**Hand-over after the visit to the crash-lab equipment firm**

They need a laser locator for crash-test dummies: a machine that stands beside a car or sled and throws a green cross at commanded coordinates, so that hip, knee and head marks can be set and recorded. Today that is done with tapes and a plumb line. The firm is young and has labs waiting, so the first units must reach users soon. After that they expect about 20 a year.

What they asked for:

- Travel of 3,000 mm along the car and 2,000 mm in height. The lowest mark is 250 mm above the floor.
- Marks lie about 1 m from the machine. The cross must return to within 0.5 mm there.
- End to end in 20 s on either axis.
- The moving light head is rated at 1 kg. It must not drop when power fails.
- Laser class 2, because people stand around it.
- Two people wheel it into place. It must not fall over if a wheel catches.
- Once set up, it must take a lean of 10° without tipping, and it must stand level on floors up to 10 mm uneven.
- No more than 4.5 m long, 0.9 m wide, 2.7 m high and 60 kg.
- 24 V from an outside supply, 60 W, with no mains on the machine. Control is from a PC's USB port. A stop button is needed.
- The hall is indoors and held between 20.6 and 22.2 °C. Transport and storage can be 20 K colder.

This is a premium instrument. Cost matters, but after accuracy and delivery.

Our side is the usual instrument maker's set-up: CNC milling and turning, saws, sheet metal, welding, printing and an electronics bench. Outside we have suppliers for castings, mouldings, extrusions, composites and motion parts, and an anodiser whose bath takes 2.5 m.

---

**What has to cross three metres**

The cross needs two straight motions at right angles. Either a horizontal axis carries an upright one, or two uprights lift a horizontal beam. The lifted beam loses: its carbon and its steel rail alone would come to about 10 kg, so 98 N to raise, with two uprights kept in step. With the upright axis on the horizontal one, the vertical drive lifts only the 1 kg head and about 0.5 kg of carriage, 15 N.

So a mast travels along a beam between two wheeled stands. I estimate 12 kg moving along the beam, or 118 N. The axis profile can't span this alone: even a solid 80 x 30 aluminium bar sags 118 × 3360³ / (48 × 69,000 × 180,000) = 7.5 mm. An aluminium box tube of 100 x 100 x 4 over 3,800 mm sags 0.8 mm and weighs 16 kg.

I choose a triangular lattice of carbon tube, 270 mm on its two square sides. Three chords of 32 x 26 have a second moment of 273 × (180² + 2 × 90²) = 13.3 × 10⁶ mm⁴, of which the lopsided triangle leaves three quarters for a vertical load. At 130 GPa the mast bends them by 0.10 mm. Chords and rods together weigh 6 kg. Each face has ten 10 mm rods between lugs at 280 mm pitch, from 500 to 3,300 mm. The end bays have no rods, which leaves them open but adds shear sag.

Each stand is an 890 mm slotted beam with a short leg, a tall leg, a cross tube and a sloping tube, all 40 mm wound carbon, bonded into aluminium nodes. The girder bolts to the nodes through flanged shoes, four M4 screws each.

**Aluminium on carbon**

The horizontal axis is an 80 x 30 aluminium extrusion on the top chord. In storage 20 K colder it shrinks by 23 × 10⁻⁶ × 3360 × 20 = 1.5 mm, while the carbon hardly moves. Clamped everywhere, it would bend the girder. I clamp it to the middle one of seven saddles. On the other six, shoulder screws and wave washers hold it down and let it slide.

Both axes use the same section, 111 m a year, so one extrusion die serves both. It holds the rail's reference edge, a closed chamber for the returning belt and a trough for leads.

**Keeping the mast from nodding**

The mast passes beside the girder, so its weight hangs about 58 mm outside the rail: 118 N × 0.058 m = 6.8 N m. V-wheels would be cheaper than a profile rail, but they wear and need setting. I use a 15 mm rail with two ball blocks. Even there, 0.01 mm of play across 15 mm tips the beam by 0.67 mrad, which is 0.7 mm in height at 1 m and over the target.

So two rollers pinch an angle track under the girder, 360 mm below the rail. The same play there gives 0.03 mrad. If the rollers took the whole moment, they would carry 19 N. Eccentric bushes take out their play, and six more eccentrics set the track straight. The track too is clamped at one hanger and slides in the others.

The mast's rail is aluminium with steel raceways. It saves (1.25 − 0.57) × 2,080 = 1.4 kg against steel and bows the mast less as it warms. Its one block is bought preloaded, since 0.01 mm of play there would swing the cross 0.7 mm sideways. Two dowels between mast and gusset, and two between gusset and carriage, keep the axes square after the mast has been off.

**Moving and stopping**

A screw is the alternative to a belt. For 200 mm/s, a 10 mm lead turns at 1,200 rpm, but a 16 mm screw with a 13 mm core starts to whirl near 145 rpm over 3.3 m. A 15 mm wide HTD 5M belt on an 18-tooth pulley moves 90 mm a turn, so 200 mm/s is 133 rpm and needs no reducer.

Both motors are NEMA 23 steppers of 1.9 N m holding torque. I rate them at 60 N in motion: 60 × 0.0143 = 0.86 N m. Accelerating 12 kg at 1 m/s² takes 12 N plus drag; the vertical axis needs 1.5 × 10.8 = 16 N plus drag. At sixteen microsteps one step is 90 / 3,200 = 0.028 mm. I tension each belt run to 90 N, so the slack side stays taut at peak pull. Two 6802 bearings take that load instead of the motor's own, and the keyed shaft pulls out of the pulley with the belt in place.

The vertical motor has a spring-applied 2 N m brake: 2 / 0.0143 = 140 N against 15 N. Steps are counted from inductive switches, without encoders. Rubber buffers stand 8 mm beyond each end of travel.

**Leads**

The control box sits beside the horizontal motor, with the stop button in its lid. One of the button's contacts feeds drivers and lasers, the other the brake and the soft start, so either stops the drives. The harness runs in the profile's trough to mid-travel and on through a gliding energy chain. I hang the chain's moving end low, 2 mm above the face it glides on, so that the long upper run is supported. The trough leaves it 1 mm a side. A plug at the carriage frees the mast. A second chain hangs in a U on the mast and serves the laser head, where three sprung screws aim two bought line lasers.

**Making twenty a year, soon**

Castings and mouldings would wait for tools, so plates, nodes and housings are milled from 6061, round parts turned, and sheet covers laser-cut. Lugs are the most numerous made part, 33 a machine and 660 a year, so they are mitred off an extruded bar that already has the chord's saddle. Carbon is bought cut. Tubes have a 0.2 mm glue gap on the diameter and stop short of their seats, so the bonding jig sets lengths, not the saw. Anodising keeps aluminium from corroding against carbon. The long profile and the track don't fit the bath and stay bright; neither touches the carbon.

Assembly goes: bond the webs, then the girder; bond the stands and screw them to their beams; build each axis on the bench; join stands and girder; bond the saddles to the top chord with the profile already screwed to them; bolt on the mast; set the rollers; aim the laser and calibrate. In service, two screws at each idler tension the belt.

**Standing and rolling**

Four M10 spindles, 834 mm apart on each beam, have 23 mm of travel. The first 10 mm reach the floor and 13 mm lift. I put the centre of mass about 780 mm up. The usual push test, a fifth of the weight at 2 m, needs feet 0.2 × 2,000 = 400 mm either side of it. Beams of 800 mm that end behind the laser would leave it only 187 mm inside the feet on the mast side, and about 50 N would tip the machine. So the base beams are 890 mm long and reach toward the car until the centre of mass lies midway. With the spindles 28 mm from the beams' ends, that gives 417 mm, only 17 mm more than needed on an estimated centre of mass, so the push has to be tried. The beams take up floor on the car's side, where they stand 243 mm beyond the laser.

On its feet the machine tips near 28°, and on castors alone between 16° and 21° (225 to 295 mm in 780), depending on how they trail. A stop nut keeps each foot within 10 mm of the floor, so the frame rocks only 3° to 5° (10 mm in 192 to 122, again depending on the castors) before a foot catches it. The price is that the feet strike anything higher than 10 mm. That stays open until the firm tells us what sills and cable covers lie on the way.

**Check against the note**

- Travel: met, 3,016 and 2,016 mm between buffers.
- Lowest mark: met, 225 mm, or 238 mm with the feet fully out.
- Speed: met by calculation, 15 s and 13 s plus ramps.
- Return within 0.5 mm at 1 m: met by calculation, to be tested. I estimate that the mast bows 0.3 mm per kelvin at 2 m, which over the hall's 1.6 K could use up the whole allowance: 0.48 mm, before steps and play. A temperature sensor glued to the mast's back therefore corrects the coordinates, calibrated at both ends of that range; it takes two of the harness's 14 cores and two of the 14 poles in the mast's plug. If it reads to 0.2 K, 0.3 × 0.2 = 0.06 mm is left in height, and a step and the rollers' play add 0.03 mm each: 0.12 mm. Sideways, a step and 0.01 mm of play over the 160 mm between the lower carriage's blocks make 0.09 mm. The same play also leans the mast, which adds 0.08 mm with the head at the top, 1,284 mm above the rail: 0.17 mm. Neither sum includes the homing switches' repeat accuracy. IEC 60947-5-2 allows a tenth of their 2 mm range, 0.2 mm, which would make 0.32 and 0.37 mm, so it has to be measured on the machine.
- Head of 1 kg, held without power: met.
- Class 2: each module is; the crossing point is to be measured.
- Wheeling without a fall: to be tested.
- Lean of 10°: met by calculation, 28°, to be tested. The push test asks for 106 N at 2 m height and about 110 N would tip the machine, so that is still to be tried.
- Uneven floor: met, 13 mm of lift for 10.
- Storage 20 K colder: to be tested; profile and track are free to slide by more than they shrink.
- Size: met, 3,988 mm long with castors swung out, 890 wide, 2,398 high with the feet out.
- Mass: 54 kg estimated, to be weighed.
- 24 V: met. 60 W: to be tested. Belts at full load take 21 W, brake and lasers 5 W, and the electronics and motor losses must fit in the rest, 34 W. The motor losses are still to be worked out from the winding resistance; if they don't fit, the axes must run one at a time.
- USB and stop button: met.
- First units soon: not shown. The axis profile, the lug bar and the control box each need an extrusion die, so the supplier's lead times must be known before a date is given.
- Cost: not costed.

Other weak spots: I estimate that the laser's height changes by 0.2 mm along the travel, mostly from the open end bays, and that the girder rolls 0.5 mrad more at midspan. Both repeat, so the scales are calibrated at the working distance. Without encoders, a stalled axis has to be homed again.

design.py (build123d, millimetres) builds the pieces and their assembly, and ends with product, the parts list, where each made piece names the folder of its shop programs. Its other words: bodies: what moves as one, the first standing still; joins: how the copies of a body hold; joints: a tree, each at 0 in the pose drawn; stops: copies that meet at the end of a range; couples: gears, screws, belts and cables; cables: drawn only; order: each copy with the way it comes from, and how far; show: about six seconds of the product at work; yearly: how many are made in a year; spec: the ratings, loads, sizes and flows of such a product; drives: what moves each axis; tools: tool points with their payload; tolerances: datums, sizes and fits that matter, by piece. Part 1 of 4:

FILE: design.py
"""Laser locator for crash-test dummies: a green laser cross on two belt axes, 3000 x 2000 mm, on a carbon lattice girder."""

import math
from collections import defaultdict

from build123d import *


# ---- Threads, screws and pins (ISO 261, 273, 4762, 7380, 10642)
PITCH = {3: 0.5, 4: 0.7, 5: 0.8, 6: 1, 8: 1.25, 10: 1.5, 12: 1.5, 16: 1.5}
CORE = {3: 2.5, 4: 3.3, 5: 4.2, 6: 5, 8: 6.8, 10: 8.5, 12: 10.5, 16: 14.5}
CLEAR = {3: 3.4, 4: 4.5, 5: 5.5, 6: 6.6, 8: 9}
HEAD = {3: 5.5, 4: 7, 5: 8.5, 6: 10, 8: 13}
KEY = {3: 2.5, 4: 3, 5: 4, 6: 5, 8: 6}
SMALL_KEY = {3: 2, 4: 2.5, 8: 5}
COUNTERBORE = {3: 6, 4: 7.5, 5: 10}
COUNTERSINK = 2.24
DRILL_POINT = 118
LEAD = 0.5  # lead-in of bores and spigots
CABLE_EDGE = 1  # chamfer where a lead passes a hole
BOND = 0.2  # glue gap, on the diameter
CUT_SHORT = 1  # the tubes are cut short of their seats, and the bonding jig sets the lengths
DOWEL_D, DOWEL_L, DOWEL_PRESS, DOWEL_SLIP, DOWEL_DEPTH = 4, 16, 3.98, 4.02, 10  # ISO 2338 and its reamed holes
DOWEL_SLOT_L = 6  # the second dowel of each pair stands in a slot along their line, which takes up the error of their distance

# ---- Frame: x along the base beams, y along the girder
SPAN = 3800
BAY = 270
LOW_Z = 620
TOP_Z = LOW_Z + BAY
BEAM_L, BEAM_W, BEAM_H, BEAM_R = 890, 80, 40, 3
BEAM_EDGE = 0.3  # edge break of its open ends, brushed by hand
BEAM_X, BEAM_Z = -20, 100  # the centre of mass lies midway between the feet
BEAM_TOP = BEAM_Z + BEAM_H
SLOT_Y = 20
SLOT_8 = [(4.1, 0), (4.1, 4.3), (10, 4.3), (10, 6.5), (4.5, 12.3)]  # half of a slot 8: width, depth
BEAM_ROOM = [(7.7, -17), (7.7, -12.5), (14, -5.8), (14, 5.8), (7.7, 12.5), (7.7, 17)]
BEAM_CORE_D, BEAM_CORNER_ROOM, BEAM_CORNER_IN = 6.8, 5, 5
SPINDLE_X, SPINDLE_M, SPINDLE_L, SPINDLE_HEX, SPINDLE_HEX_H = 417, 10, 140, 14, 9
BUSH_D, BUSH_TIGHT, BUSH_FLANGE_D, BUSH_FLANGE_T, BUSH_THREAD, BUSH_RELIEF_D = 14, 0.05, 22, 3, 20, 10.5
FOOT_D, FOOT_RIM, FOOT_DOME, FOOT_NECK_D, FOOT_H, FOOT_Z = 42, 4, 13, 16, 26, 10
BALL_D, BALL_Z, BALL_NECK_D, FOOT_SWING = 12, 9, 6.5, 10  # the spindle turns in its foot
STOP_NUT_AF, STOP_NUT_T = 16, 5  # ISO 4035; keeps the feet within FOOT_Z of the floor, where they catch the frame if it rocks on its castors
KNOB_D, KNOB_H, KNOB_HUB_D, KNOB_HUB_H, KNOB_Z = 50, 23, 19, 9, 163
CASTOR_X, WHEEL_D, WHEEL_W, TRAIL, AXLE_D = 260, 75, 24, 35, 8
RACE_D, RACE_H, CROWN_D, CROWN_H, CHEEK_T, CHEEK_GAP, STEM_L = 40, 7, 46, 11, 2.5, 28, 11
SWIVELS = [(5, 50), (180, 190)]
LEVEL_L, LEVEL_D, LEVEL_SCREW_X, LEVEL_GRIP, VIAL_L, VIAL_D = 70, 14, 27, 7, 34, 9
SOCKET_W, SOCKET_H, SOCKET_FLOOR = 65, 19, 7
SOCKET_HOLES = [(x, y) for x in (-22.5, 22.5) for y in (-SLOT_Y, SLOT_Y)]
LEG_D, LEG_BORE, INSERT_L = 40, 34, 24
RIB_H, RIB_STEP, FIELD_L, FIELD_W = 0.8, 50, 44, 25  # the wound tubes' crossing ribs, and the fields between them
TIE_W, TIE_T, TIE_HEAD, TIE_ZS = 4, 1.2, 6, (403, 815)
LEG_Z = BEAM_TOP + SOCKET_FLOOR

# ---- Nodes: x and z from the point where their tubes' axes cross
NODE, NODE_REACH, MID_REACH, COVER_T = 27, 63, 45, 2.5
NODE_FRONT = COVER_T - NODE
SLOPE_FACE = (NODE_REACH + NODE) / math.sqrt(2)
OUTER_OUTLINE = [(-NODE, -NODE), (NODE_REACH, -NODE), (NODE_REACH, NODE), ((NODE_REACH - NODE) / 2, (NODE_REACH + 3 * NODE) / 2), (-NODE, NODE)]
OUTER_SCREWS = [(-21, 21), (-21, -21), (18, -21), (54, -21), (54, 21), (18, 60), (18, 18)]
TOP_OUTLINE, TOP_SCREWS = ([(-z, -x) for x, z in points] for points in (OUTER_OUTLINE[::-1], OUTER_SCREWS))
MID_OUTLINE = [(-MID_REACH, -NODE), (NODE, -NODE), (NODE, NODE), (-MID_REACH, NODE)]
MID_SCREWS = [(x, z) for x in (-21, 21) for z in (-21, 21)]
SEAT_D = LEG_D + BOND
LEG_END, CROSS_END, SLOPE_END = 15, 23, 50.5  # where the tubes' seats end
OUTER_SEATS = [(-90, NODE, NODE + LEG_END), (0, NODE_REACH, NODE_REACH - CROSS_END), (45, SLOPE_FACE, SLOPE_FACE - SLOPE_END)]  # angle, mouth, depth
TOP_SEATS = [(270 - angle, mouth, depth) for angle, mouth, depth in OUTER_SEATS[1:]]
MID_SEATS = [(90, NODE, 2 * NODE), (180, MID_REACH, MID_REACH - CROSS_END)]
OUTER_POCKETS, TOP_POCKETS, POCKET_D, POCKET_DEPTH = [(9, 38)], [(-38, -9), (0, 0)], 24, 34
PORT_D, PORT_DEPTH = 3, 7  # glue ports
COVER_TAP, SHOE_TAP = 7, 7.5
SHOE_D, SHOE_T, SHOE_SPIGOT_L, SHOE_ROOM_D, SHOE_ROOM_L, PILOT_D, PILOT_L, PILOT_PLAY = 54, 6, 40, 16, 34, 16, 3, 0.05
SHOE_HOLES = [(x, z) for x in (-15.5, 15.5) for z in (-15.5, 15.5)]
SHORT_LEG_L, TALL_LEG_L, CROSS_L = (length - CUT_SHORT for length in (LOW_Z + LEG_END - LEG_Z, TOP_Z - CROSS_END - LEG_Z, BAY - 2 * CROSS_END))
SLOPE_BAY = BAY * math.sqrt(2)
SLOPE_L = math.floor(SLOPE_BAY - 2 * SLOPE_END)

# ---- Girder
CHORD_D, CHORD_BORE, CHORD_L = 32, 26, SPAN - 2 * (NODE + SHOE_T) - CUT_SHORT
SADDLE_R = (CHORD_D + BOND) / 2
ROD_D, LUG_STEP, LUG_COUNT = 10, 280, 11
LUG_YS = [SPAN / 2 + (k - LUG_COUNT // 2) * LUG_STEP for k in range(LUG_COUNT)]
LUG_T, LUG_TIP, LUG_SEAT, LUG_FACE, SLOPE_LUG_FACE = 18, 42, 15, 46, 43
ROD_ANGLE, SLOPE_ROD_ANGLE = (math.degrees(math.atan2(depth, LUG_STEP)) for depth in (BAY, SLOPE_BAY))
ROD_L, SLOPE_ROD_L = (math.floor(math.hypot(depth, LUG_STEP) - 2 * (face - LUG_SEAT)) for depth, face in ((BAY, LUG_FACE), (SLOPE_BAY, SLOPE_LUG_FACE)))
SADDLE_X0, SADDLE_X1, SADDLE_Z0, SADDLE_Z1, SADDLE_L, SADDLE_SCREW_Y, SADDLE_HOLE_D, KEY_W, KEY_H = -34, 23, 8.7, 26, 40, 10, 6.2, 6, 1.5
SADDLE_YS = [340, *LUG_YS[1::2], 3540]
SADDLE_DATUM = SADDLE_YS[3]  # the X profile is clamped to this saddle alone, and slides on the others' greased beds as it warms
SHOULDER_D, SHOULDER_L, SHOULDER_THREAD, WAVE_D, WAVE_BORE, WAVE_T = 6, 20, 5, 12, 6.4, 0.5  # shoulder screws and DIN 137 washers hold it down there
HANGER_W, HANGER_L, HANGER_Z0, HANGER_Z1, HANGER_SCREW_X = 26, 24, -25, -11, -4.5
TRACK_W, TRACK_T, TRACK_L, TRACK_X = 20, 3, 3400, -16
HANGER_YS = [*LUG_YS[::2], SADDLE_YS[-1]]
HANGER_DATUM = HANGER_YS[3]  # the track is clamped to this hanger alone
LEDGE_L, LEDGE_T, LEDGE_SLOT_Y, LEDGE_SLOT_L, LEDGE_SLOT_W = 24, 4, 25, 12.1, 8.1  # on the others it hangs in a slot, by an eccentric that sets it straight
TRUING_AF, TRUING_H, TRUING_D, TRUING_L, TRUING_THROW = 12, 4, 8, LEDGE_T + 0.1, 0.75
TRUING_RELIEF_D, TRUING_RELIEF_W = 7.6, 0.8  # under the hexagon, clear of the slot's edges
LEDGE_BAND = 0.03  # plus or minus, on the ledge and on the spigot's length, so that the track slides with little play
TRACK_YS = [y if y == HANGER_DATUM else y + LEDGE_SLOT_Y for y in HANGER_YS]

# ---- Belt axis, the same for X and Z: a across it, l along it from the drive end, h up from its back
AXIS_W, AXIS_H, WALL, DECK_H, FLOOR_H, TROUGH_H = 80, 30, 2, 26, 16, 10
TROUGH_A, TROUGH_W, RAIL_A, CHANNEL_W, BELT_A, CHAMBER_W = -9.5, 17, 19.5, 37, -29, 18
RIDGE_W, RIDGE_H = 3, 2.5  # the rail's reference edge
BEAD_R, BEAD_H = 0.5, 14  # on the trough's walls, for the cover strip's barbs
SLOT_AS = (-10, 31)
SLOT_6 = [(3.1, 0), (3.1, 2), (5.75, 2), (5.75, 7.5)]  # half of a slot 6: width, depth
SLOT_5 = [(2.5, 0), (2.5, 2), (4.25, 2), (4.25, 7.5)]  # half of the slot 5 under rail and stops; its nuts slide to wherever the rail's holes fall
AXIS_ROOM = (6, 4.85, 15, 5.7)  # a, h, width, height
PORTS, PORT_TAP = [(5, 11.7), (31, 11.7)], 10
CABLE_HOLE_D, Z_CABLE_HOLES = 12, (62, 1150)  # through the mast's trough
SIGHT_D, SIGHT_L, SIGHT_H = 6, 963, 13  # in the mast's side, onto the belt
STRIP_H, STRIP_T, STRIP_SPRING, STRIP_START, STRIP_L = 10, 1, 0.2, 160, {"X": 1630, "Z": 1880}  # keeps the leads in the trough; the X chain glides on it, between the walls
X_TRAVEL, Z_TRAVEL, OVERRUN, END_ROOM = 3000, 2000, 8, 40
X_PLATE_L, Z_PLATE_L, PLATE_T = 280, 120, 10
X_LENGTH, Z_LENGTH = X_TRAVEL + X_PLATE_L + 2 * END_ROOM, Z_TRAVEL + Z_PLATE_L + 2 * END_ROOM
RAIL_W, RAIL_H, RAIL_PITCH, RAIL_END, RAIL_GRIP, GROOVE_H, GROOVE_R = 15, 12.5, 60, 60, 7.2, 9, 1.5  # profile rail size 15
BLOCK_W, BLOCK_L, BLOCK_BODY_L, BLOCK_H, BLOCK_LIFT, BLOCK_TAP, BLOCK_PLAY = 34, 57, 40, 24, 4.5, 6, 0.03
BLOCK_HOLES = [(a, l) for a in (-13, 13) for l in (-13, 13)]
X_BLOCKS, Z_BLOCKS = (-80, 80), (0,)
PLATE_H = FLOOR_H + BLOCK_H
PLATE_TOP = PLATE_H + PLATE_T
TEETH, BELT_PITCH, BELT_W, BELT_T, PULLEY_D, ROOT_D, GAP_R, TIP_R = 18, 5, 15, 1.5, 27.5, 23.1, 1.63, 0.5  # HTD 5M
TURN = TEETH * BELT_PITCH
PULLEY_H, PULLEY_W, BEARING_W = 19, 16, 5
FLANGE_D, FLANGE_T, FLANGE_FLARE, FLANGE_BORE, FLANGE_HUB_D, FLANGE_HUB_T = 32, 1, 0.4, 15.05, 17.5, 0.5
END_T, END_HIGH, END_STEP_A, DRIVE_END_A, IDLER_END_A, END_GRIP = 8, 40, -10, -46.5, -50, 3.7
WINDOW_L, WINDOW_W, WINDOW_Y = 19, 6, 13.5  # the belt's ways
MOTOR_W, MOTOR_L, MOTOR_FLANGE, FRONT_BELL, REAR_BELL, MOTOR_NOTCH, BRAKE_L = 56.4, 78, 5, 13, 14, 19, 36
MOTOR_PILOT_D, MOTOR_PILOT_L, SHAFT_D, SHAFT_L = 38.1, 1.6, 8, 21  # NEMA 23
SHAFT_KEY, SHAFT_KEY_L, SHAFT_KEY_TO, KEYWAY_TO = 3, 15, 5.2, 5.4  # parallel key 3 x 3, DIN 6885
MOTOR_HOLES = [(x, y) for x in (-23.57, 23.57) for y in (-23.57, 23.57)]  # NEMA 23
TERMINAL_BOX, ROTOR_D, ROTOR_L, AIR_GAP, DISC_D, DISC_T = (40, 24, 34), 30, 47, 0.2, 40, 4
DRIVE_L, DRIVE_H, DRIVE_T, DRIVE_COVER_T, DRIVE_TAP = 58, 60, 29, 6, 8.5
RECESS_D, RECESS_T, LIP_D, CAVITY_D, CAVITY_Z = 38.2, 2, 21, 36, 8
DRIVE_BEARING, IDLER_BEARING = (15, 24), (10, 19)  # 6802 and 6800
RING_D = {15: 17.9, 10: 12.9}
JOURNAL_TIGHT, END_FLOAT = 0.01, 0.2
BELT_Z = CAVITY_Z + FLANGE_HUB_T + FLANGE_T + PULLEY_W / 2
COVER_Z = 2 * BELT_Z - CAVITY_Z
MOTOR_A, PULLEY_L = BELT_A + BELT_Z, -END_T - DRIVE_L / 2
DRIVE_FIXINGS, FIXING_TAP = [(0, BELT_Z), (-7, 4), (7, 4)], 7.5
IDLER_L, IDLER_H, IDLER_W, IDLER_X, IDLER_POCKET, IDLER_POCKET_R, TAKE_UP = 48, 44, 37, 22, (45, 38, 21), 5.5, 6
IDLER_BORE, SEAT_TIGHT, COLLAR_D, TENSION_Z, AXLE_SLOT = 17, 0.01, 12.5, 14.5, 10.2
IDLER_PULLEY_W = PULLEY_W + 2 * FLANGE_T
SPACER_BORE, SPACER_T = 10.1, (IDLER_POCKET[2] - IDLER_PULLEY_W) / 2 - END_FLOAT
IDLER_FIXINGS = [(y, z) for y in (-12, 12) for z in (-TENSION_Z, TENSION_Z)]
JAW_W, JAW_LIFT, JAW_TEETH, JAW_GAP_W, JAW_GAP_DEPTH, JAW_GRIP, PAD_CHANNEL = 29, 1, 18, 3, 2.2, 7, 15.4  # nine teeth hold each end of the belt
JAW_L = JAW_TEETH * BELT_PITCH
JAW_H = PULLEY_H + PULLEY_D / 2
JAW_T = JAW_H - DECK_H - JAW_LIFT
JAW_HOLES = [(a, l) for a in (-11, 11) for l in (-40, 40)]
BUFFER_D, BUFFER_L, BUFFER_STUD = 15, 8, 8
STOP_W, STOP_H, STOP_HEEL, STOP_POST, STOP_GRIP, STOP_L0, STOP_L1 = 34, 37, 8, 10, 8, 2, 47
POST_L = END_ROOM - OVERRUN - BUFFER_L
BUFFER_Z = PLATE_H + PLATE_T / 2 - FLOOR_H
STOP_SCREWS = (9, 40)
STOP_FOOT_W, STOP_FOOT_H = 14, 3  # clears the rail's reference edge
LOCK_X, LOCK_L, LOCK_HEAD_D, LOCK_HEAD_T, LOCK_TAP = -12, 25, 20, 4, 10  # DIN 653 thumb screw that locks the X carriage for transport
SWITCH_W, SWITCH_L, SWITCH_AT, SWITCH_GAP, SWITCH_SCREW, SWITCH_GRIP, SWITCH_TAP = 8, 40, 38, 1, 10, 4.8, 6.5
STOP_STEP = BLOCK_H - SWITCH_GAP - SWITCH_W
LINK_W, LINK_L, LINK_H, LINK_T, LINK_ROOM, LINK_SCREW, LINK_TAP = 15, 24, 10, 2, 10, 6, 8  # energy chain's end link; the chain bends about its width
MOTOR_PLUG, SWITCH_PLUG_OUT, SWITCH_PLUG_L, LASER_PLUG_D, LASER_PLUG_L = (16, 10, 14, 8), 5, 12, 6, 7

# ---- Where the axes lie, and what they carry
AXIS_X, AXIS_Y, AXIS_Z = -14, 245, TOP_Z + SADDLE_Z1
MAST_X, MAST_Y, MAST_Z, LASER_Z = 42, 1375, 125, 1130
X_PLATE_A0, X_PLATE_A1, Z_PLATE_A0, Z_PLATE_A1, BLOCK_GRIP = -46, MAST_X - AXIS_X, -46, AXIS_W / 2, 5.5
GUSSET_T, GUSSET_H, GUSSET_KNEE, GUSSET_TOP, GUSSET_TAP, GUSSET_GRIP = 10, 136, 48, 90, 12, 9
GUSSET_FEET = (-120, -45, 45, 120)
GUSSET_HOLES = [(y, z) for y in SLOT_AS for z in (25, 112)]
MAST_DOWELS, FOOT_DOWELS = [(RAIL_A, z) for z in (10, 126)], (-82, 82)  # they square the mast to X and fix its height
GUSSET_LEVEL, LEVEL_TAP = (90, 26), 6  # the vial along the girder
GUSSET_L = AXIS_Z + PLATE_TOP - MAST_Z  # the gusset's foot, along the mast
X_LINK_L, X_ANCHOR_L = 65, X_LENGTH / 2 + X_PLATE_L / 2 - LINK_L / 2
DROP_T, DROP_SEAT, DROP_PLAY = 10, 2, 0.4  # a spacer in a groove under the X carriage holds the chain's moving end down in the trough
DROP_H = PLATE_H + DROP_SEAT - DROP_T
CORNER_A, CORNER_L, CORNER_R = TROUGH_A + TROUGH_W / 2, 80, 7.5  # the X carriage's corner is cut away, where the chain rises to its loop at the far end of travel
X_CHAIN_R, X_LOOP_L, X_SLOPE, X_FREE_L, X_SETTLE_L = 20, 2302, 7, 350, 30  # the upper run slopes down from its loop, and glides from there to its moving end
RISER_R = 24  # the harness bends up from that end, through a hole in the plate
RISER_L = X_LINK_L - LINK_L / 2 - RISER_R
Z_CHAIN_R, Z_CHAIN_H, Z_ANCHOR_L, Z_LOOP_L = 48, 62, 1125, 520
MAST_SOCKET_A, MAST_SOCKET_L, MAST_SOCKET_D, MAST_SOCKET_REACH, MAST_PLUG_D, MAST_PLUG_L = 30, -20, 18, 35, 16, 36
EAR_T, EAR_W, EAR_HOLES = 3, 10, [(-15, l) for l in (-13, 13)]  # the mast socket's
WRAP_D = 11
CLIP_A, CLIP_L, CLIP_W, CLIP_T = -26, 1095, 12, 1.5  # holds the wrapped leads to the mast's back
THERMO_A, THERMO_L, THERMO_SIZE = -33, 1195, (8, 20, 5)  # the temperature sensor, glued to the mast's back
ANCHOR_T, ANCHOR_R, ANCHOR_L, ANCHOR_A0, ANCHOR_H, ANCHOR_SCREW = 3, 3, 40, 22, 72, 10
ROLLER_D, ROLLER_W, ROLLER_HUB_D, ROLLER_Z = 20, 7, 8.5, 578
ROLLER_XS = (TRACK_X - ROLLER_D / 2, TRACK_X + TRACK_T + ROLLER_D / 2)
ECCENTRIC_AF, ECCENTRIC_H, ECCENTRIC_D, ECCENTRIC_L, ECCENTRIC_LAND, THROW, ECCENTRIC_HOLE = 13, 10, 10, 5, 0.5, 0.5, 6.2
ECCENTRIC_LAND_D, ECCENTRIC_BORE, ECCENTRIC_BORE_L = 8, 5.3, 8.5  # takes the screw's plain shank; below that it is tapped
STEADY_X0, STEADY_W, STEADY_T, STEADY_H, STEADY_SCREW_Z, WASHER_T = -38, 58, 8, 28, -19, 1
STEADY_Y, STEADY_Z = sum(SLOT_AS) / 2, ROLLER_Z - ECCENTRIC_H
HEAD_W, HEAD_H, BASE_T, TILT_GAP, HOUSING_L = 46, 50, 20, 6, 52
TILT_SEAT, TILT_SEAT_D = 17, 9.5  # the aiming screws' heads lie in cones
LOCK_SCREWS, LOCK_SCREW_L, LOCK_SCREW_TAP = [(-16, 0), (7, -18)], 20, 12  # they jack the housing against those cones, and lock the aim
TILT_SCREWS, BASE_SCREWS, BASE_GRIP = [(-16, -18), (16, -18), (-16, 18)], [(-8, 0), (16, 0)], 12
SPRING_D, SPRING_WIRE, SPRING_COILS, SPRING_FREE, SPRING_SEAT, SPRING_SEAT_D = 7, 1, 5, 16, 6, 7.5
LASER_D, LASER_L, LASER_OUT, LASER_YS, LASER_SET_Z, LASER_SET_IN, ACCESS_D, LEAD_HOLE_D, LEAD_HOLE_Z = 12, 42, 12, (-7.5, 7.5), 38, 9, 4.5, 7, 7
HOUSING_H = PLATE_TOP + BASE_T + TILT_GAP
ANCHOR_A1 = 2 * Z_CHAIN_R - HEAD_W / 2 - LINK_H

# ---- The PC's lead: serial plug, USB adapter and USB plugs, as (width, thickness, length, width at the cable)
SERIAL_PLUG, SERIAL_SOCKET, ADAPTER, USB_PLUG = (42, 16, 75, 22), (38, 16, 48, 30), (26, 12, 42, 18), (17, 9, 34, 9)  # their contacts are left off
SUPPLY_PLUG = (14, 14, 40, 8)  # at the end of the lead on the floor

# ---- Control box
BOX_W, BOX_H, BOX_L, BOX_SIDE, BOX_DECK, BOX_RIB, BOX_RIB_H, BOX_CORNER = 42, 70, 118, 2, 4, 5, 26, 7.5
BOX_X, BOX_Y, BOX_Z, FRONT_T, REAR_T, BOX_TAP = 75, 185, 925, 2, 5, 8
BOX_SCREWS = [(x, z) for x in (-17, 17) for z in (-31, 31)]
BOARD_X, BOARD_T, BOARD_SLOT, BOARD_GROOVE, BOARD_L, BOARD_H = -11.5, 1.6, 2, 2, 117.5, 65.5
GLAND_X, FLOOR_GLANDS, REAR_GLANDS, BUTTON_Y = 3, {18: 12, 44: 12, 70: 12, 96: 16}, (-14, 14), 92  # the floor's glands: place and thread
HATCH_L, HATCH_H, HATCH_R, LID_L, LID_H, LID_T, BUTTON_HOLE_D = 96, 50, 6, 116, 60, 3, 16.2  # over the plugs and the fuse; 16 mm panel hole
LID_SCREWS = [(y, z) for y in (-53.5, 53.5) for z in (-8, 8)]
SOCKETS = {name: (along, -19) for name, along in zip(("supply", "link", "X motor", "mast"), FLOOR_GLANDS)}  # on the board, each in line with its gland
SOCKETS |= {"far switch": (106, -10), "near switch": (106, 14), "stop": (93.5, 23)}
SOCKET_TOP = 13
GLANDS = {12: (6.6, 15, 12, 16.7, 22), 16: (8.8, 19, 15.2, 21.2, 25)}  # thread: bore, across flats, neck, cap, length
BRACKET_W, BRACKET_H, BRACKET_T, BRACKET_L, BRACKET_Y, BRACKET_SCREW_Y, BRACKET_SCREW_Z = 50, 30, 5, 50, 275, 14, 17

UP, DOWN = (Align.CENTER, Align.CENTER, Align.MIN), (Align.CENTER, Align.CENTER, Align.MAX)
EAST, WEST, NORTH, SOUTH, ABOVE, BELOW = (1, 0, 0), (-1, 0, 0), (0, 1, 0), (0, -1, 0), (0, 0, 1), (0, 0, -1)


# ---- Features, cut at the active locations, down their z
def facing(way, *points):
    return [Location(Plane(origin=point, z_dir=way)) for point in points]


def raised(points, z):
    return [(x, y, z) for x, y in points]


def bore(d, depth, lead=0):
    Cylinder(d / 2, depth, align=DOWN, mode=Mode.SUBTRACT)
    if lead:
        Cone(d / 2, d / 2 + lead, lead, align=DOWN, mode=Mode.SUBTRACT)


def drilled(d, depth):
    bore(d, depth)
    with Locations((0, 0, -depth)):
        Cone(0, d / 2, point_of(d), align=DOWN, mode=Mode.SUBTRACT)


def point_of(d):
    return d / 2 / math.tan(math.radians(DRILL_POINT / 2))


def core_depth(m, depth):
    return depth + 2.5 * PITCH[m]


def tapped(m, depth):
    drilled(CORE[m], core_depth(m, depth))
    bore(m, depth)


def counterbored(m, depth, grip):
    bore(CLEAR[m], depth)
    bore(COUNTERBORE[m], depth - grip)


def countersunk(m, depth):
    bore(CLEAR[m], depth, (COUNTERSINK * m - CLEAR[m]) / 2)


def dowel_slot(place, top):
    """Through a plate that lies on z = 0, with its length along y."""
    with BuildPart() as slot:
        with BuildSketch():
            with Locations(place):
                SlotOverall(DOWEL_SLOT_L, DOWEL_SLIP, rotation=90)
        extrude(amount=top)
        with BuildSketch(Plane.XY.offset(top)):
            with Locations(place):
                SlotOverall(DOWEL_SLOT_L + 2 * LEAD, DOWEL_SLIP + 2 * LEAD, rotation=90)
        extrude(amount=-LEAD, taper=45)
    return slot.part


def t_slot(half):
    Polygon(*[(-w, d) for w, d in half[::-1]], *half, align=None, mode=Mode.SUBTRACT)


def ray(angle, length=1):
    return (length * math.cos(math.radians(angle)), 0, length * math.sin(math.radians(angle)))


def turned(outline):
    """The half section of a round piece, as (radius, z)."""
    with BuildSketch(Plane.XZ) as half:
        Polygon(*outline, align=None)
    return half.sketch


def glue_ports(seats):
    return [ray(angle, mouth - depth / 2)[::2] for angle, mouth, depth in seats]


def rail_holes(length):
    count = int((length - 2 * RAIL_END - RAIL_PITCH / 2) // RAIL_PITCH) + 1
    return [length / 2 + (k - (count - 1) / 2) * RAIL_PITCH for k in range(count)]


def floor_screws(length):
    return sorted([*STOP_SCREWS, *rail_holes(length), *(length - l for l in STOP_SCREWS)])


def link_holes(a, l):
    return [(a, l - LINK_SCREW), (a, l + LINK_SCREW)]


# ---- Stands
def beam_section():
    with BuildSketch() as section:
        RectangleRounded(BEAM_W, BEAM_H, BEAM_R)
        mouths = [Pos(y, -BEAM_H / 2) for y in (-SLOT_Y, SLOT_Y)]
        with Locations(*mouths, *[Rot(Z=180) * mouth for mouth in mouths], *[Rot(Z=turn) * Pos(0, -BEAM_W / 2) for turn in (90, -90)]):
            t_slot(SLOT_8)
        Polygon(*BEAM_ROOM, *[(-y, -z) for y, z in BEAM_ROOM], align=None, mode=Mode.SUBTRACT)
        with GridLocations(2 * SLOT_Y, 0, 2, 1):
            Circle(BEAM_CORE_D / 2, mode=Mode.SUBTRACT)
        with GridLocations(BEAM_W - 2 * BEAM_CORNER_IN, BEAM_H - 2 * BEAM_CORNER_IN, 2, 2):
            RectangleRounded(BEAM_CORNER_ROOM, BEAM_CORNER_ROOM, 1, mode=Mode.SUBTRACT)
    return section.sketch


def make_base_beam():
    with BuildPart() as beam:
        extrude(Plane.YZ * beam_section(), BEAM_L / 2, both=True)
        chamfer(beam.faces().filter_by(Axis.X).edges(), BEAM_EDGE)
        with Locations(*facing(BELOW, *[(x, 0, -BEAM_H / 2) for x in (-SPINDLE_X, SPINDLE_X)])):
            bore(BUSH_D, BEAM_H, LEAD)
    return beam.part


def make_spindle_bush():
    r = (BUSH_D + BUSH_TIGHT) / 2
    with BuildPart() as bush:
        revolve(turned([(0, -BUSH_FLANGE_T), (BUSH_FLANGE_D / 2, -BUSH_FLANGE_T), (BUSH_FLANGE_D / 2, 0), (r, 0), (r, BEAM_H - LEAD), (r - LEAD, BEAM_H), (0, BEAM_H)]), Axis.Z)
        with Locations((0, 0, BEAM_H)):
            bore(SPINDLE_M, BEAM_H + BUSH_FLANGE_T)
            drilled(BUSH_RELIEF_D, BEAM_H + BUSH_FLANGE_T - BUSH_THREAD)
    return bush.part


def make_leg_socket():
    with BuildPart() as socket:
        with BuildSketch():
            RectangleRounded(SOCKET_W, SOCKET_W, 1)
        extrude(amount=SOCKET_H)
        with Locations((0, 0, SOCKET_H)):
            bore(SEAT_D, SOCKET_H - SOCKET_FLOOR, LEAD)
            with Locations(*SOCKET_HOLES):
                bore(CLEAR[6], SOCKET_H)
        with Locations(*facing(BELOW, (0, 0, 0))):
            countersunk(8, SOCKET_FLOOR)
    return socket.part


def make_leg_insert():
    with BuildPart() as insert:
        Cylinder((LEG_BORE - BOND) / 2, INSERT_L, align=UP)
        chamfer(insert.edges().filter_by(GeomType.CIRCLE), LEAD)
        Hole(8 / 2)
    return insert.part


def node(outline, screws, seats, pockets, far=False):
    with BuildPart() as block:
        with BuildSketch(Plane.XZ.offset(-NODE)):
            Polygon(*outline, align=None)
        extrude(amount=NODE - NODE_FRONT, dir=SOUTH)
        for angle, mouth, depth in seats:
            with Locations(*facing(ray(angle), ray(angle, mouth))):
                bore(SEAT_D, depth, LEAD)
            if depth == 2 * mouth:
                with Locations(*facing(ray(angle, -1), ray(angle, -mouth))):
                    bore(SEAT_D, LEAD, LEAD)
        with Locations(Plane.XZ.offset(-NODE_FRONT)):
            with Locations(*screws):
                tapped(3, COVER_TAP)
            with Locations(*glue_ports(seats)):
                bore(PORT_D, PORT_DEPTH)
            for pocket in pockets:
                with Locations(pocket):
                    bore(POCKET_D, POCKET_DEPTH)
        with Locations(*facing(NORTH, (0, NODE, 0))):
            bore(PILOT_D, PILOT_L + LEAD, LEAD)
        with Locations(*facing(NORTH, *[(x, NODE, z) for x, z in SHOE_HOLES])):
            tapped(4, SHOE_TAP)
        if far:
            mirror(about=Plane.XZ, mode=Mode.REPLACE)
    return block.part


def make_near_outer_node():
    return node(OUTER_OUTLINE, OUTER_SCREWS, OUTER_SEATS, OUTER_POCKETS)


def make_far_outer_node():
    return node(OUTER_OUTLINE, OUTER_SCREWS, OUTER_SEATS, OUTER_POCKETS, far=True)


def make_near_top_node():
    return node(TOP_OUTLINE, TOP_SCREWS, TOP_SEATS, TOP_POCKETS)


def make_far_top_node():
    return node(TOP_OUTLINE, TOP_SCREWS, TOP_SEATS, TOP_POCKETS, far=True)


def make_middle_node():
    return node(MID_OUTLINE, MID_SCREWS, MID_SEATS, [])


def cover(outline, screws):
    with BuildPart() as plate:
        with BuildSketch():
            Polygon(*outline, align=None)
        extrude(amount=COVER_T, dir=ABOVE)
        with Locations((0, 0, COVER_T)), Locations(*screws):
            countersunk(3, COVER_T)
    return plate.part


def make_right_cover():
    return cover(OUTER_OUTLINE, OUTER_SCREWS)


def make_left_cover():
    return cover(TOP_OUTLINE, TOP_SCREWS)


def make_middle_cover():
    return cover(MID_OUTLINE, MID_SCREWS)


# ---- Girder
def make_chord_shoe():
    pilot, spigot, end = (PILOT_D - PILOT_PLAY) / 2, (CHORD_BORE - BOND) / 2, SHOE_T + SHOE_SPIGOT_L
    with BuildPart() as shoe:
        revolve(turned([(0, -PILOT_L), (pilot - LEAD, -PILOT_L), (pilot, LEAD - PILOT_L), (pilot, 0), (SHOE_D / 2, 0), (SHOE_D / 2, SHOE_T), (spigot, SHOE_T), (spigot, end - LEAD), (spigot - LEAD, end), (0, end)]), Axis.Z)
        with Locations((0, 0, end)):
            drilled(SHOE_ROOM_D, SHOE_ROOM_L)
        with Locations((0, 0, SHOE_T)), Locations(*SHOE_HOLES):
            bore(CLEAR[4], SHOE_T)
    return shoe.part


def lug_section():
    with BuildSketch() as section:
        Rectangle(LUG_T, LUG_TIP, align=(Align.CENTER, Align.MIN))
        Circle(SADDLE_R, mode=Mode.SUBTRACT)
    return section.sketch


def rod_ways(angle):
    return [(0, side * math.cos(math.radians(angle)), math.sin(math.radians(angle))) for side in (-1, 1)]


def lug(angle, face):
    """Sits on a chord that runs along y; the axes of its two rods meet on the chord's."""
    with BuildPart() as block:
        extrude(Plane.XZ * lug_section(), 2 * face, both=True)
        for way in rod_ways(angle):
            mouth = Plane(origin=Vector(way) * face, z_dir=way)
            split(bisect_by=mouth, keep=Keep.BOTTOM)
            with Locations(mouth):
                drilled(ROD_D + BOND, LUG_SEAT)
                bore(ROD_D + BOND, LEAD, LEAD)
    return block.part


def make_lug():
    return lug(ROD_ANGLE, LUG_FACE)


def make_slope_lug():
    return lug(SLOPE_ROD_ANGLE, SLOPE_LUG_FACE)


def make_saddle():
    with BuildPart() as saddle:
        with BuildSketch(Plane.XZ):
            with Locations((SADDLE_X0, SADDLE_Z0)):
                Rectangle(SADDLE_X1 - SADDLE_X0, SADDLE_Z1 - SADDLE_Z0, align=Align.MIN)
            with Locations((AXIS_X + SLOT_AS[1], SADDLE_Z1)):
                Rectangle(KEY_W, 2 * KEY_H)
            Circle(SADDLE_R, mode=Mode.SUBTRACT)
        extrude(amount=SADDLE_L / 2, both=True)
        with Locations((AXIS_X + SLOT_AS[0], 0, SADDLE_Z1)), GridLocations(0, 2 * SADDLE_SCREW_Y, 1, 2):
            bore(SADDLE_HOLE_D, SADDLE_Z1)
    return saddle.part


def make_track_hanger():
    with BuildPart() as hanger:
        with BuildSketch(Plane.XZ):
            with Locations((0, HANGER_Z0)):
                Rectangle(HANGER_W, HANGER_Z1 - HANGER_Z0, align=(Align.CENTER, Align.MIN))
            Circle(SADDLE_R, mode=Mode.SUBTRACT)
        extrude(amount=HANGER_L / 2, both=True)
        with Locations((0, HANGER_L / 2, HANGER_Z0)):
            Box(HANGER_W, LEDGE_L, LEDGE_T, align=(Align.CENTER, Align.MIN, Align.MIN))
        with BuildSketch(Plane.XY.offset(HANGER_Z0)):
            with Locations((HANGER_SCREW_X, LEDGE_SLOT_Y)):
                SlotOverall(LEDGE_SLOT_L, LEDGE_SLOT_W, rotation=90)
        extrude(amount=LEDGE_T, mode=Mode.SUBTRACT)
        with Locations((HANGER_SCREW_X, 0, 0)):
            bore(4, -HANGER_Z0)
    return hanger.part


def make_track_eccentric():
    with BuildPart() as eccentric:
        Cylinder(TRUING_D / 2, TRUING_L, align=DOWN)
        chamfer(eccentric.edges().sort_by(Axis.Z)[0], 0.3)
        with Locations((0, 0, -TRUING_RELIEF_W)):
            add(tube(TRUING_D, TRUING_RELIEF_D, TRUING_RELIEF_W), mode=Mode.SUBTRACT)
        with BuildSketch():
            RegularPolygon(TRUING_AF / 2, 6, major_radius=False)
        extrude(amount=TRUING_H)
        with Locations((0, -TRUING_THROW)):
            Hole(4 / 2)
    return eccentric.part


TRACK_HOLES = [(HANGER_SCREW_X - TRACK_X, SPAN / 2 - y, TRACK_T) for y in TRACK_YS]


def make_steady_track():
    with BuildPart() as track:
        with BuildSketch(Plane.XZ):
            Rectangle(TRACK_W, TRACK_T, align=Align.MIN)
            Rectangle(TRACK_T, TRACK_W, align=Align.MIN)
        extrude(amount=TRACK_L / 2, both=True)
        with Locations(*TRACK_HOLES):
            countersunk(4, TRACK_T)
    return track.part


# ---- Belt axes
def axis_section():
    with BuildSketch() as section:
        Rectangle(AXIS_W, DECK_H, align=(Align.CENTER, Align.MIN))
        with Locations((AXIS_W / 2, 0)):
            Rectangle(WALL, AXIS_H, align=(Align.MAX, Align.MIN))
        for a, h, width, height in ((TROUGH_A, TROUGH_H, TROUGH_W, AXIS_H), (RAIL_A, FLOOR_H, CHANNEL_W, AXIS_H), (BELT_A, WALL, CHAMBER_W, DECK_H - 2 * WALL)):
            with Locations((a, h)):
                Rectangle(width, height, align=(Align.CENTER, Align.MIN), mode=Mode.SUBTRACT)
        with Locations((RAIL_A + RAIL_W / 2, FLOOR_H)):
            Rectangle(RIDGE_W, RIDGE_H, align=Align.MIN)
        with Locations(AXIS_ROOM[:2]):
            Rectangle(*AXIS_ROOM[2:], mode=Mode.SUBTRACT)
        with Locations(*[(a, 0) for a in SLOT_AS]):
            t_slot(SLOT_6)
        with Locations(Pos(RAIL_A, FLOOR_H) * Rot(Z=180)):
            t_slot(SLOT_5)
        fillet(section.vertices(), 0.4)
        with Locations((TROUGH_A, BEAD_H)), GridLocations(TROUGH_W, 0, 2, 1):
            Circle(BEAD_R)
        with Locations(*PORTS):
            Circle(CORE[4] / 2, mode=Mode.SUBTRACT)
    return section.sketch


def axis_profile(length):
    with BuildPart() as profile:
        extrude(Plane.XZ * axis_section(), length, dir=NORTH)
        with Locations(*facing(SOUTH, *[(a, 0, h) for a, h in PORTS]), *facing(NORTH, *[(a, length, h) for a, h in PORTS])):
            bore(4, PORT_TAP)
    return profile.part


def make_x_profile():
    with BuildPart() as profile:
        add(axis_profile(X_LENGTH))
        with Locations(*raised(link_holes(TROUGH_A, X_ANCHOR_L), TROUGH_H)):
            bore(3, TROUGH_H - WALL)
    return profile.part


MAST_DOWEL_HOLES = [(a, GUSSET_L + z, 0) for a, z in MAST_DOWELS]


def make_mast():
    with BuildPart() as mast:
        add(axis_profile(Z_LENGTH))
        for l in Z_CABLE_HOLES:
            with Locations((TROUGH_A, l, TROUGH_H), *facing(BELOW, (TROUGH_A, l, 0))):
                bore(CABLE_HOLE_D, TROUGH_H, CABLE_EDGE)
        with Locations(*facing(BELOW, *MAST_DOWEL_HOLES)):
            bore(DOWEL_PRESS, DOWEL_DEPTH, LEAD)
        with Locations(*facing(WEST, (-AXIS_W / 2, SIGHT_L, SIGHT_H))):
            bore(SIGHT_D, WALL)
    return mast.part


DRIVE_END_HOLES = [(MOTOR_A - z, PULLEY_H + y) for y, z in DRIVE_FIXINGS]
IDLER_END_HOLES = [(BELT_A + z, PULLEY_H + y) for y, z in IDLER_FIXINGS]


def end_plate(a0, head_holes, out):
    """Lies on the profile's end, toward out (-1 or 1) along y, and carries the drive or idler housing."""
    with BuildPart() as plate:
        with BuildSketch(Plane.XZ) as face:
            Polygon((a0, 0), (AXIS_W / 2, 0), (AXIS_W / 2, AXIS_H), (END_STEP_A, AXIS_H), (END_STEP_A, END_HIGH), (a0, END_HIGH), align=None)
            fillet(face.vertices().filter_by(lambda v: (v.X, v.Y) == (END_STEP_A, AXIS_H)), 5.5)
            with Locations((BELT_A, PULLEY_H)), GridLocations(0, 2 * WINDOW_Y, 1, 2):
                RectangleRounded(WINDOW_L, WINDOW_W, 2, mode=Mode.SUBTRACT)
        extrude(amount=END_T, dir=(0, out, 0))
        with Locations(*facing((0, out, 0), *[(a, out * END_T, h) for a, h in PORTS]), *facing((0, -out, 0), *[(a, 0, h) for a, h in head_holes])):
            counterbored(4, END_T, END_GRIP)
    return plate.part


def make_drive_end_plate():
    return end_plate(DRIVE_END_A, DRIVE_END_HOLES, -1)


def make_idler_end_plate():
    return end_plate(IDLER_END_A, IDLER_END_HOLES, 1)


def make_drive_housing():
    """z runs along the pulley from the motor's face, x toward the profile."""
    with BuildPart() as housing:
        Box(DRIVE_L, DRIVE_H, DRIVE_T, align=UP)
        with Locations((0, 0, DRIVE_T)):
            bore(CAVITY_D, DRIVE_T - CAVITY_Z, LEAD)
            bore(LIP_D, DRIVE_T)
            with Locations((DRIVE_L / 2, 0)), GridLocations(0, 2 * WINDOW_Y, 1, 2):
                Box(DRIVE_L, WINDOW_W, DRIVE_T - CAVITY_Z, align=DOWN, mode=Mode.SUBTRACT)
        with Locations((0, 0, CAVITY_Z)):
            bore(DRIVE_BEARING[1], BEARING_W, LEAD)
        with Locations(*facing(BELOW, (0, 0, 0))):
            bore(RECESS_D, RECESS_T, LEAD)
        with Locations(*facing(BELOW, *MOTOR_HOLES), *facing(ABOVE, *[(x, y, DRIVE_T) for x, y in MOTOR_HOLES])):
            tapped(4, DRIVE_TAP)
        with Locations(*facing(EAST, *[(DRIVE_L / 2, y, z) for y, z in DRIVE_FIXINGS])):
            tapped(4, FIXING_TAP)
    return housing.part


def make_drive_cover():
    with BuildPart() as lid:
        with Locations((0, 0, COVER_Z)):
            Cylinder((CAVITY_D - PILOT_PLAY) / 2, DRIVE_T - COVER_Z, align=UP)
        chamfer(lid.edges().sort_by(Axis.Z)[0], LEAD)
        with Locations((0, 0, DRIVE_T)):
            Box(DRIVE_L, DRIVE_H, DRIVE_COVER_T, align=UP)
        with Locations(*facing(BELOW, (0, 0, COVER_Z))):
            bore(DRIVE_BEARING[1], BEARING_W + END_FLOAT, LEAD)
            bore(LIP_D, BEARING_W + 1)
        with Locations((0, 0, DRIVE_T + DRIVE_COVER_T)), Locations(*MOTOR_HOLES):
            bore(CLEAR[4], DRIVE_COVER_T)
    return lid.part


def toothed_section():
    with BuildSketch() as section:
        Circle(PULLEY_D / 2)
        with PolarLocations(ROOT_D / 2 + GAP_R, TEETH):
            Circle(GAP_R, mode=Mode.SUBTRACT)
        fillet(section.vertices(), TIP_R)
    return section.sketch


def make_drive_pulley():
    back = CAVITY_Z - BEARING_W
    with BuildPart() as pulley:
        with Locations((0, 0, BELT_Z)):
            Cylinder((DRIVE_BEARING[0] + JOURNAL_TIGHT) / 2, 2 * (BELT_Z - back))
        chamfer(pulley.edges().filter_by(GeomType.CIRCLE), LEAD)
        extrude(Plane.XY.offset(BELT_Z - PULLEY_W / 2) * toothed_section(), PULLEY_W)
        with Locations((0, 0, COVER_Z + BEARING_W), *facing(BELOW, (0, 0, back))):
            bore(SHAFT_D, BELT_Z, LEAD)
        Box(KEYWAY_TO, SHAFT_KEY, 2 * BELT_Z, align=(Align.MIN, Align.CENTER, Align.MIN), mode=Mode.SUBTRACT)
    return pulley.part


FLANGE_RIM = [(PULLEY_D / 2, 0), (FLANGE_D / 2, FLANGE_FLARE), (FLANGE_D / 2, FLANGE_T)]  # from the teeth's end outward


def make_pulley_flange():
    """Lies against the teeth at z = 0, where its chamfer clears the journal's root; the bearing's inner ring is pressed home on its hub."""
    top = FLANGE_T + FLANGE_HUB_T
    with BuildPart() as flange:
        revolve(turned([(FLANGE_BORE / 2, LEAD), (FLANGE_BORE / 2 + LEAD, 0), *FLANGE_RIM, (FLANGE_HUB_D / 2, FLANGE_T), (FLANGE_HUB_D / 2, top), (FLANGE_BORE / 2, top)]), Axis.Z)
    return flange.part


def make_idler_axle():
    with BuildPart() as axle:
        Cylinder((IDLER_BEARING[0] - JOURNAL_TIGHT) / 2, IDLER_W)
        chamfer(axle.edges().filter_by(GeomType.CIRCLE), LEAD)
        Cylinder(COLLAR_D / 2, IDLER_PULLEY_W - 2 * BEARING_W)
        with Locations(*facing(EAST, *[(IDLER_BEARING[0] / 2, 0, z) for z in (-TENSION_Z, TENSION_Z)])):
            bore(4, IDLER_BEARING[0])
    return axle.part


def make_idler_spacer():
    return tube(COLLAR_D, SPACER_BORE, SPACER_T)


def make_idler_housing():
    """z runs along the axle, x away from the profile."""
    with BuildPart() as housing:
        Box(IDLER_L, IDLER_H, IDLER_W, align=(Align.MIN, Align.CENTER, Align.CENTER))
        with BuildSketch(Plane.YZ):
            RectangleRounded(*IDLER_POCKET[1:], IDLER_POCKET_R)
        extrude(amount=IDLER_POCKET[0], mode=Mode.SUBTRACT)
        with BuildSketch():
            SlotCenterToCenter(2 * (IDLER_X + TAKE_UP), AXLE_SLOT)
        extrude(amount=IDLER_W, both=True, mode=Mode.SUBTRACT)
        with Locations(*facing(WEST, *[(0, y, z) for y, z in IDLER_FIXINGS])):
            tapped(4, FIXING_TAP)
        with Locations(*facing(EAST, *[(IDLER_L, 0, z) for z in (-TENSION_Z, TENSION_Z)])):
            bore(CLEAR[4], IDLER_L - IDLER_X)
    return housing.part


JAW_GAPS = [(k - (JAW_TEETH - 1) / 2) * BELT_PITCH for k in range(JAW_TEETH)]

def make_belt_jaw():
    """Has a gap for every tooth along it; the gaps end short of its sides, which take the screws."""
    with BuildPart() as gap:
        with BuildSketch():
            SlotCenterToCenter(PAD_CHANNEL, JAW_GAP_W)
        extrude(amount=-JAW_GAP_DEPTH)
        fillet(gap.edges().group_by(Axis.Z)[0], JAW_GAP_W / 2 - 0.01)
    with BuildPart() as jaw:
        Box(JAW_W, JAW_L, JAW_T, align=DOWN)
        with Locations(*[(0, l) for l in JAW_GAPS]):
            add(gap.part, mode=Mode.SUBTRACT)
        with Locations(*JAW_HOLES):
            bore(3, JAW_T)
    return jaw.part


def make_belt_pad():
    with BuildPart() as pad:
        Box(JAW_W, JAW_L, PLATE_H - JAW_H, align=UP)
        Box(PAD_CHANNEL, JAW_L, BELT_T, align=UP, mode=Mode.SUBTRACT)
        with Locations(*JAW_HOLES):
            Hole(CLEAR[3] / 2)
    return pad.part


def make_stop_block():
    """y runs in from the profile's end: heel, post for buffer and transport lock, step for the switch."""
    with BuildPart() as stop:
        with BuildSketch(Plane.YZ):
            Polygon((STOP_L0, 0), (STOP_L1, 0), (STOP_L1, STOP_STEP), (POST_L, STOP_STEP), (POST_L, STOP_H), (POST_L - STOP_POST, STOP_H), (POST_L - STOP_POST, STOP_HEEL), (STOP_L0, STOP_HEEL), align=None)
        extrude(amount=STOP_W / 2, both=True)
        with GridLocations(STOP_W, 0, 2, 1):
            Box(STOP_W - STOP_FOOT_W, 2 * STOP_L1, STOP_FOOT_H, align=UP, mode=Mode.SUBTRACT)
        with Locations((0, STOP_SCREWS[0], STOP_HEEL)):
            bore(CLEAR[4], STOP_HEEL)
        with Locations((0, STOP_SCREWS[1], STOP_STEP)):
            counterbored(4, STOP_STEP, STOP_GRIP)
        with Locations((0, SWITCH_AT, STOP_STEP)), GridLocations(2 * SWITCH_SCREW, 0, 2, 1):
            tapped(3, SWITCH_TAP)
        with Locations(*facing(NORTH, (0, POST_L, BUFFER_Z))):
            bore(4, STOP_POST)
        with Locations(*facing(NORTH, (LOCK_X, POST_L, BUFFER_Z))):
            bore(5, STOP_POST)
    return stop.part


# ---- Carriages
def block_screws(blocks):
    return [(RAIL_A + a, at + l) for at in blocks for a, l in BLOCK_HOLES]


JAW_SCREWS = [(BELT_A + a, l) for a, l in JAW_HOLES]
GUSSET_SCREWS = [(X_PLATE_A1 - GUSSET_T / 2, l) for l in GUSSET_FEET]
GUSSET_DOWELS = [(X_PLATE_A1 - GUSSET_T / 2, l) for l in FOOT_DOWELS]
MAST_SOCKET_SCREWS = [(MAST_SOCKET_A + a, MAST_SOCKET_L + l) for a, l in EAR_HOLES]
LOCK_HOLE = (RAIL_A - LOCK_X, X_PLATE_L / 2, PLATE_T / 2)
DROP_SCREW, DROP_GROOVE = (TROUGH_A, X_LINK_L), [(TROUGH_A, l) for l in (X_LINK_L - LINK_L / 2, CORNER_L + CORNER_R)]
RISER_HOLE = (TROUGH_A, RISER_L + 1)


def carriage_plate(a0, a1, length, blocks, holes):
    with BuildPart() as plate:
        with BuildSketch():
            with Locations(((a0 + a1) / 2, 0)):
                RectangleRounded(a1 - a0, length, 1)
        extrude(amount=PLATE_T)
        with Locations((0, 0, PLATE_T)):
            with Locations(*block_screws(blocks)):
                counterbored(4, PLATE_T, BLOCK_GRIP)
            with Locations(*JAW_SCREWS):
                counterbored(3, PLATE_T, JAW_GRIP)
            for d, points in holes:
                with Locations(*points):
                    bore(d, PLATE_T)
    return plate.part


def make_x_carriage():
    with BuildPart() as carriage:
        add(carriage_plate(X_PLATE_A0, X_PLATE_A1, X_PLATE_L, X_BLOCKS, [(CLEAR[5], GUSSET_SCREWS), (3, MAST_SOCKET_SCREWS)]))
        with BuildSketch():
            with Locations((CORNER_A, CORNER_L)):
                RectangleRounded(AXIS_W, X_PLATE_L, CORNER_R, align=(Align.MAX, Align.MIN))
        extrude(amount=PLATE_T, mode=Mode.SUBTRACT)
        upright = carriage.edges(Select.LAST).filter_by(Axis.Z)
        fillet([upright.sort_by(Axis.X)[0], upright.sort_by(Axis.Y)[-1]], 1)
        with BuildSketch():
            SlotArc(Edge.make_line(*DROP_GROOVE), LINK_W + DROP_PLAY)
        extrude(amount=DROP_SEAT, mode=Mode.SUBTRACT)
        with Locations((*DROP_SCREW, PLATE_T)):
            counterbored(4, PLATE_T, BLOCK_GRIP)
        with Locations((*RISER_HOLE, PLATE_T), *facing(BELOW, (*RISER_HOLE, 0))):
            bore(CABLE_HOLE_D, PLATE_T, CABLE_EDGE)
        with Locations((*GUSSET_DOWELS[0], PLATE_T)):
            bore(DOWEL_SLIP, PLATE_T, LEAD)
        add(dowel_slot(GUSSET_DOWELS[1], PLATE_T), mode=Mode.SUBTRACT)
        with Locations(*facing(NORTH, LOCK_HOLE)):
            tapped(5, LOCK_TAP)
    return carriage.part


def make_chain_spacer():
    """The end link is screwed to its face at z = 0; one screw from above holds it in the carriage's groove."""
    with BuildPart() as spacer:
        Box(LINK_W, LINK_L, DROP_T, align=UP)
        Hole(4 / 2)
        with Locations(*link_holes(0, 0)):
            Hole(3 / 2)
    return spacer.part


def make_z_carriage():
    return carriage_plate(Z_PLATE_A0, Z_PLATE_A1, Z_PLATE_L, Z_BLOCKS, [(4, BASE_SCREWS)])


GUSSET_LEVEL_SCREWS = [(GUSSET_LEVEL[0] + x, GUSSET_LEVEL[1]) for x in (-LEVEL_SCREW_X, LEVEL_SCREW_X)]


def make_gusset():
    side = [(X_PLATE_L / 2, 0), (X_PLATE_L / 2, GUSSET_KNEE), (GUSSET_TOP / 2, GUSSET_H)]
    with BuildPart() as gusset:
        with BuildSketch():
            Polygon(*side, *[(-x, y) for x, y in side[::-1]], align=None)
        extrude(amount=GUSSET_T)
        with Locations(*facing(BELOW, *GUSSET_HOLES)):
            counterbored(5, GUSSET_T, GUSSET_GRIP)
        with Locations(*facing(SOUTH, *[(x, 0, GUSSET_T / 2) for x in GUSSET_FEET])):
            tapped(5, GUSSET_TAP)
        with Locations(*facing(SOUTH, *[(x, 0, GUSSET_T / 2) for x in FOOT_DOWELS])):
            drilled(DOWEL_PRESS, DOWEL_DEPTH)
            bore(DOWEL_PRESS, LEAD, LEAD)
        with Locations((0, 0, GUSSET_T)):
            with Locations(MAST_DOWELS[0]):
                bore(DOWEL_SLIP, GUSSET_T, LEAD)
            with Locations(*GUSSET_LEVEL_SCREWS):
                tapped(4, LEVEL_TAP)
        add(dowel_slot(MAST_DOWELS[1], GUSSET_T), mode=Mode.SUBTRACT)
    return gusset.part


ECCENTRIC_SEATS = [(x, THROW) for x in ROLLER_XS]


def make_steady_bracket():
    with BuildPart() as bracket:
        with BuildSketch(Plane.XZ):
            with Locations((MAST_X, 0)):
                Rectangle(MAST_X - STEADY_X0, STEADY_T, align=Align.MAX)
                Rectangle(STEADY_T, STEADY_H, align=Align.MAX)
        extrude(amount=STEADY_W / 2, both=True)
        with Locations(*ECCENTRIC_SEATS):
            bore(ECCENTRIC_D, ECCENTRIC_L + LEAD, LEAD)
            bore(ECCENTRIC_HOLE, STEADY_T)
        with Locations(*facing(EAST, *[(MAST_X, a - STEADY_Y, STEADY_SCREW_Z) for a in SLOT_AS])):
            bore(CLEAR[5], STEADY_T)
    return bracket.part


def make_eccentric_bush():
    with BuildPart() as bush:
        Cylinder((ECCENTRIC_D - PILOT_PLAY) / 2, ECCENTRIC_L, align=DOWN)
        chamfer(bush.edges().sort_by(Axis.Z)[0], 0.3)
        with BuildSketch():
            RegularPolygon(ECCENTRIC_AF / 2, 6, major_radius=False)
        extrude(amount=ECCENTRIC_H - ECCENTRIC_LAND)
        Cylinder(ECCENTRIC_LAND_D / 2, ECCENTRIC_H, align=UP)
        with Locations((0, -THROW, ECCENTRIC_H)):
            drilled(ECCENTRIC_BORE, ECCENTRIC_BORE_L)
            bore(5, ECCENTRIC_H + ECCENTRIC_L)
    return bush.part


ANCHOR_LINK_HOLES = [(ANCHOR_A1, l, Z_CHAIN_H) for l in (-LINK_SCREW, LINK_SCREW)]


def make_chain_anchor():
    a1, h0 = ANCHOR_A1 - ANCHOR_T / 2, -ANCHOR_T / 2
    with BuildPart() as anchor:
        with BuildSketch(Plane.XZ):
            with BuildLine() as middle:
                FilletPolyline((ANCHOR_A0, h0), (a1, h0), (a1, ANCHOR_H), radius=ANCHOR_R + ANCHOR_T / 2)
            trace(middle.line, ANCHOR_T)
        extrude(amount=ANCHOR_L / 2, both=True)
        with Locations((SLOT_AS[1], 0, 0)), GridLocations(0, 2 * ANCHOR_SCREW, 1, 2):
            bore(CLEAR[5], ANCHOR_T)
        with Locations(*facing(EAST, *ANCHOR_LINK_HOLES)):
            bore(3, ANCHOR_T)
    return anchor.part


BASE_LINK_HOLES = [(-HEAD_W / 2, l, Z_CHAIN_H - PLATE_TOP) for l in (-LINK_SCREW, LINK_SCREW)]


def make_laser_base():
    with BuildPart() as base:
        Box(HEAD_W, HEAD_H, BASE_T, align=UP)
        with Locations((0, 0, BASE_T)):
            with Locations(*BASE_SCREWS):
                counterbored(4, BASE_T, BASE_GRIP)
            with Locations(*TILT_SCREWS):
                bore(SPRING_SEAT_D, SPRING_SEAT)
                bore(4, BASE_T)
        with Locations(*facing(WEST, *BASE_LINK_HOLES)):
            tapped(3, LINK_TAP)
    return base.part


def make_laser_housing():
    with BuildPart() as housing:
        Box(HEAD_W, HEAD_H, HOUSING_L, align=UP)
        with Locations((0, 0, HOUSING_L)):
            with Locations(*[(0, y) for y in LASER_YS]):
                bore(LASER_D, HOUSING_L, LEAD)
            with Locations(*TILT_SCREWS):
                bore(TILT_SEAT_D, HOUSING_L - TILT_SEAT)
            with Locations(*LOCK_SCREWS):
                drilled(ACCESS_D, HOUSING_L - LOCK_SCREW_TAP - point_of(ACCESS_D))
                bore(4, HOUSING_L)
        with Locations(*raised(TILT_SCREWS, TILT_SEAT)):
            countersunk(4, TILT_SEAT)
        with Locations(*facing(EAST, *[(HEAD_W / 2, y, LASER_SET_Z) for y in LASER_YS])):
            drilled(ACCESS_D, LASER_SET_IN)
            bore(4, HEAD_W / 2)
        with Locations(*facing(NORTH, (0, HEAD_H / 2, LEAD_HOLE_Z)), *facing(SOUTH, (0, -HEAD_H / 2, LEAD_HOLE_Z))):
            bore(LEAD_HOLE_D, HEAD_H / 2, CABLE_EDGE)
    return housing.part


def make_tilt_spring():
    return tube(SPRING_D, SPRING_D - 2 * SPRING_WIRE, SPRING_SEAT + TILT_GAP)


# ---- Control box
def box_section():
    with BuildSketch() as section:
        RectangleRounded(BOX_W, BOX_H, 1)
        Rectangle(BOX_W - 2 * BOX_SIDE, BOX_H - 2 * BOX_DECK, mode=Mode.SUBTRACT)
        with GridLocations(BOX_W - BOX_RIB - 1, 0, 2, 1):
            Rectangle(BOX_RIB - 1, BOX_RIB_H)
        with GridLocations(BOX_W - BOX_CORNER - 1, BOX_H - BOX_CORNER - 1, 2, 2):
            Rectangle(BOX_CORNER - 1, BOX_CORNER - 1)
        with Locations((BOARD_X, 0)):
            Rectangle(BOARD_SLOT, BOX_H - 2 * (BOX_DECK - BOARD_GROOVE), mode=Mode.SUBTRACT)
        with Locations(*BOX_SCREWS):
            Circle(CORE[3] / 2, mode=Mode.SUBTRACT)
    return section.sketch
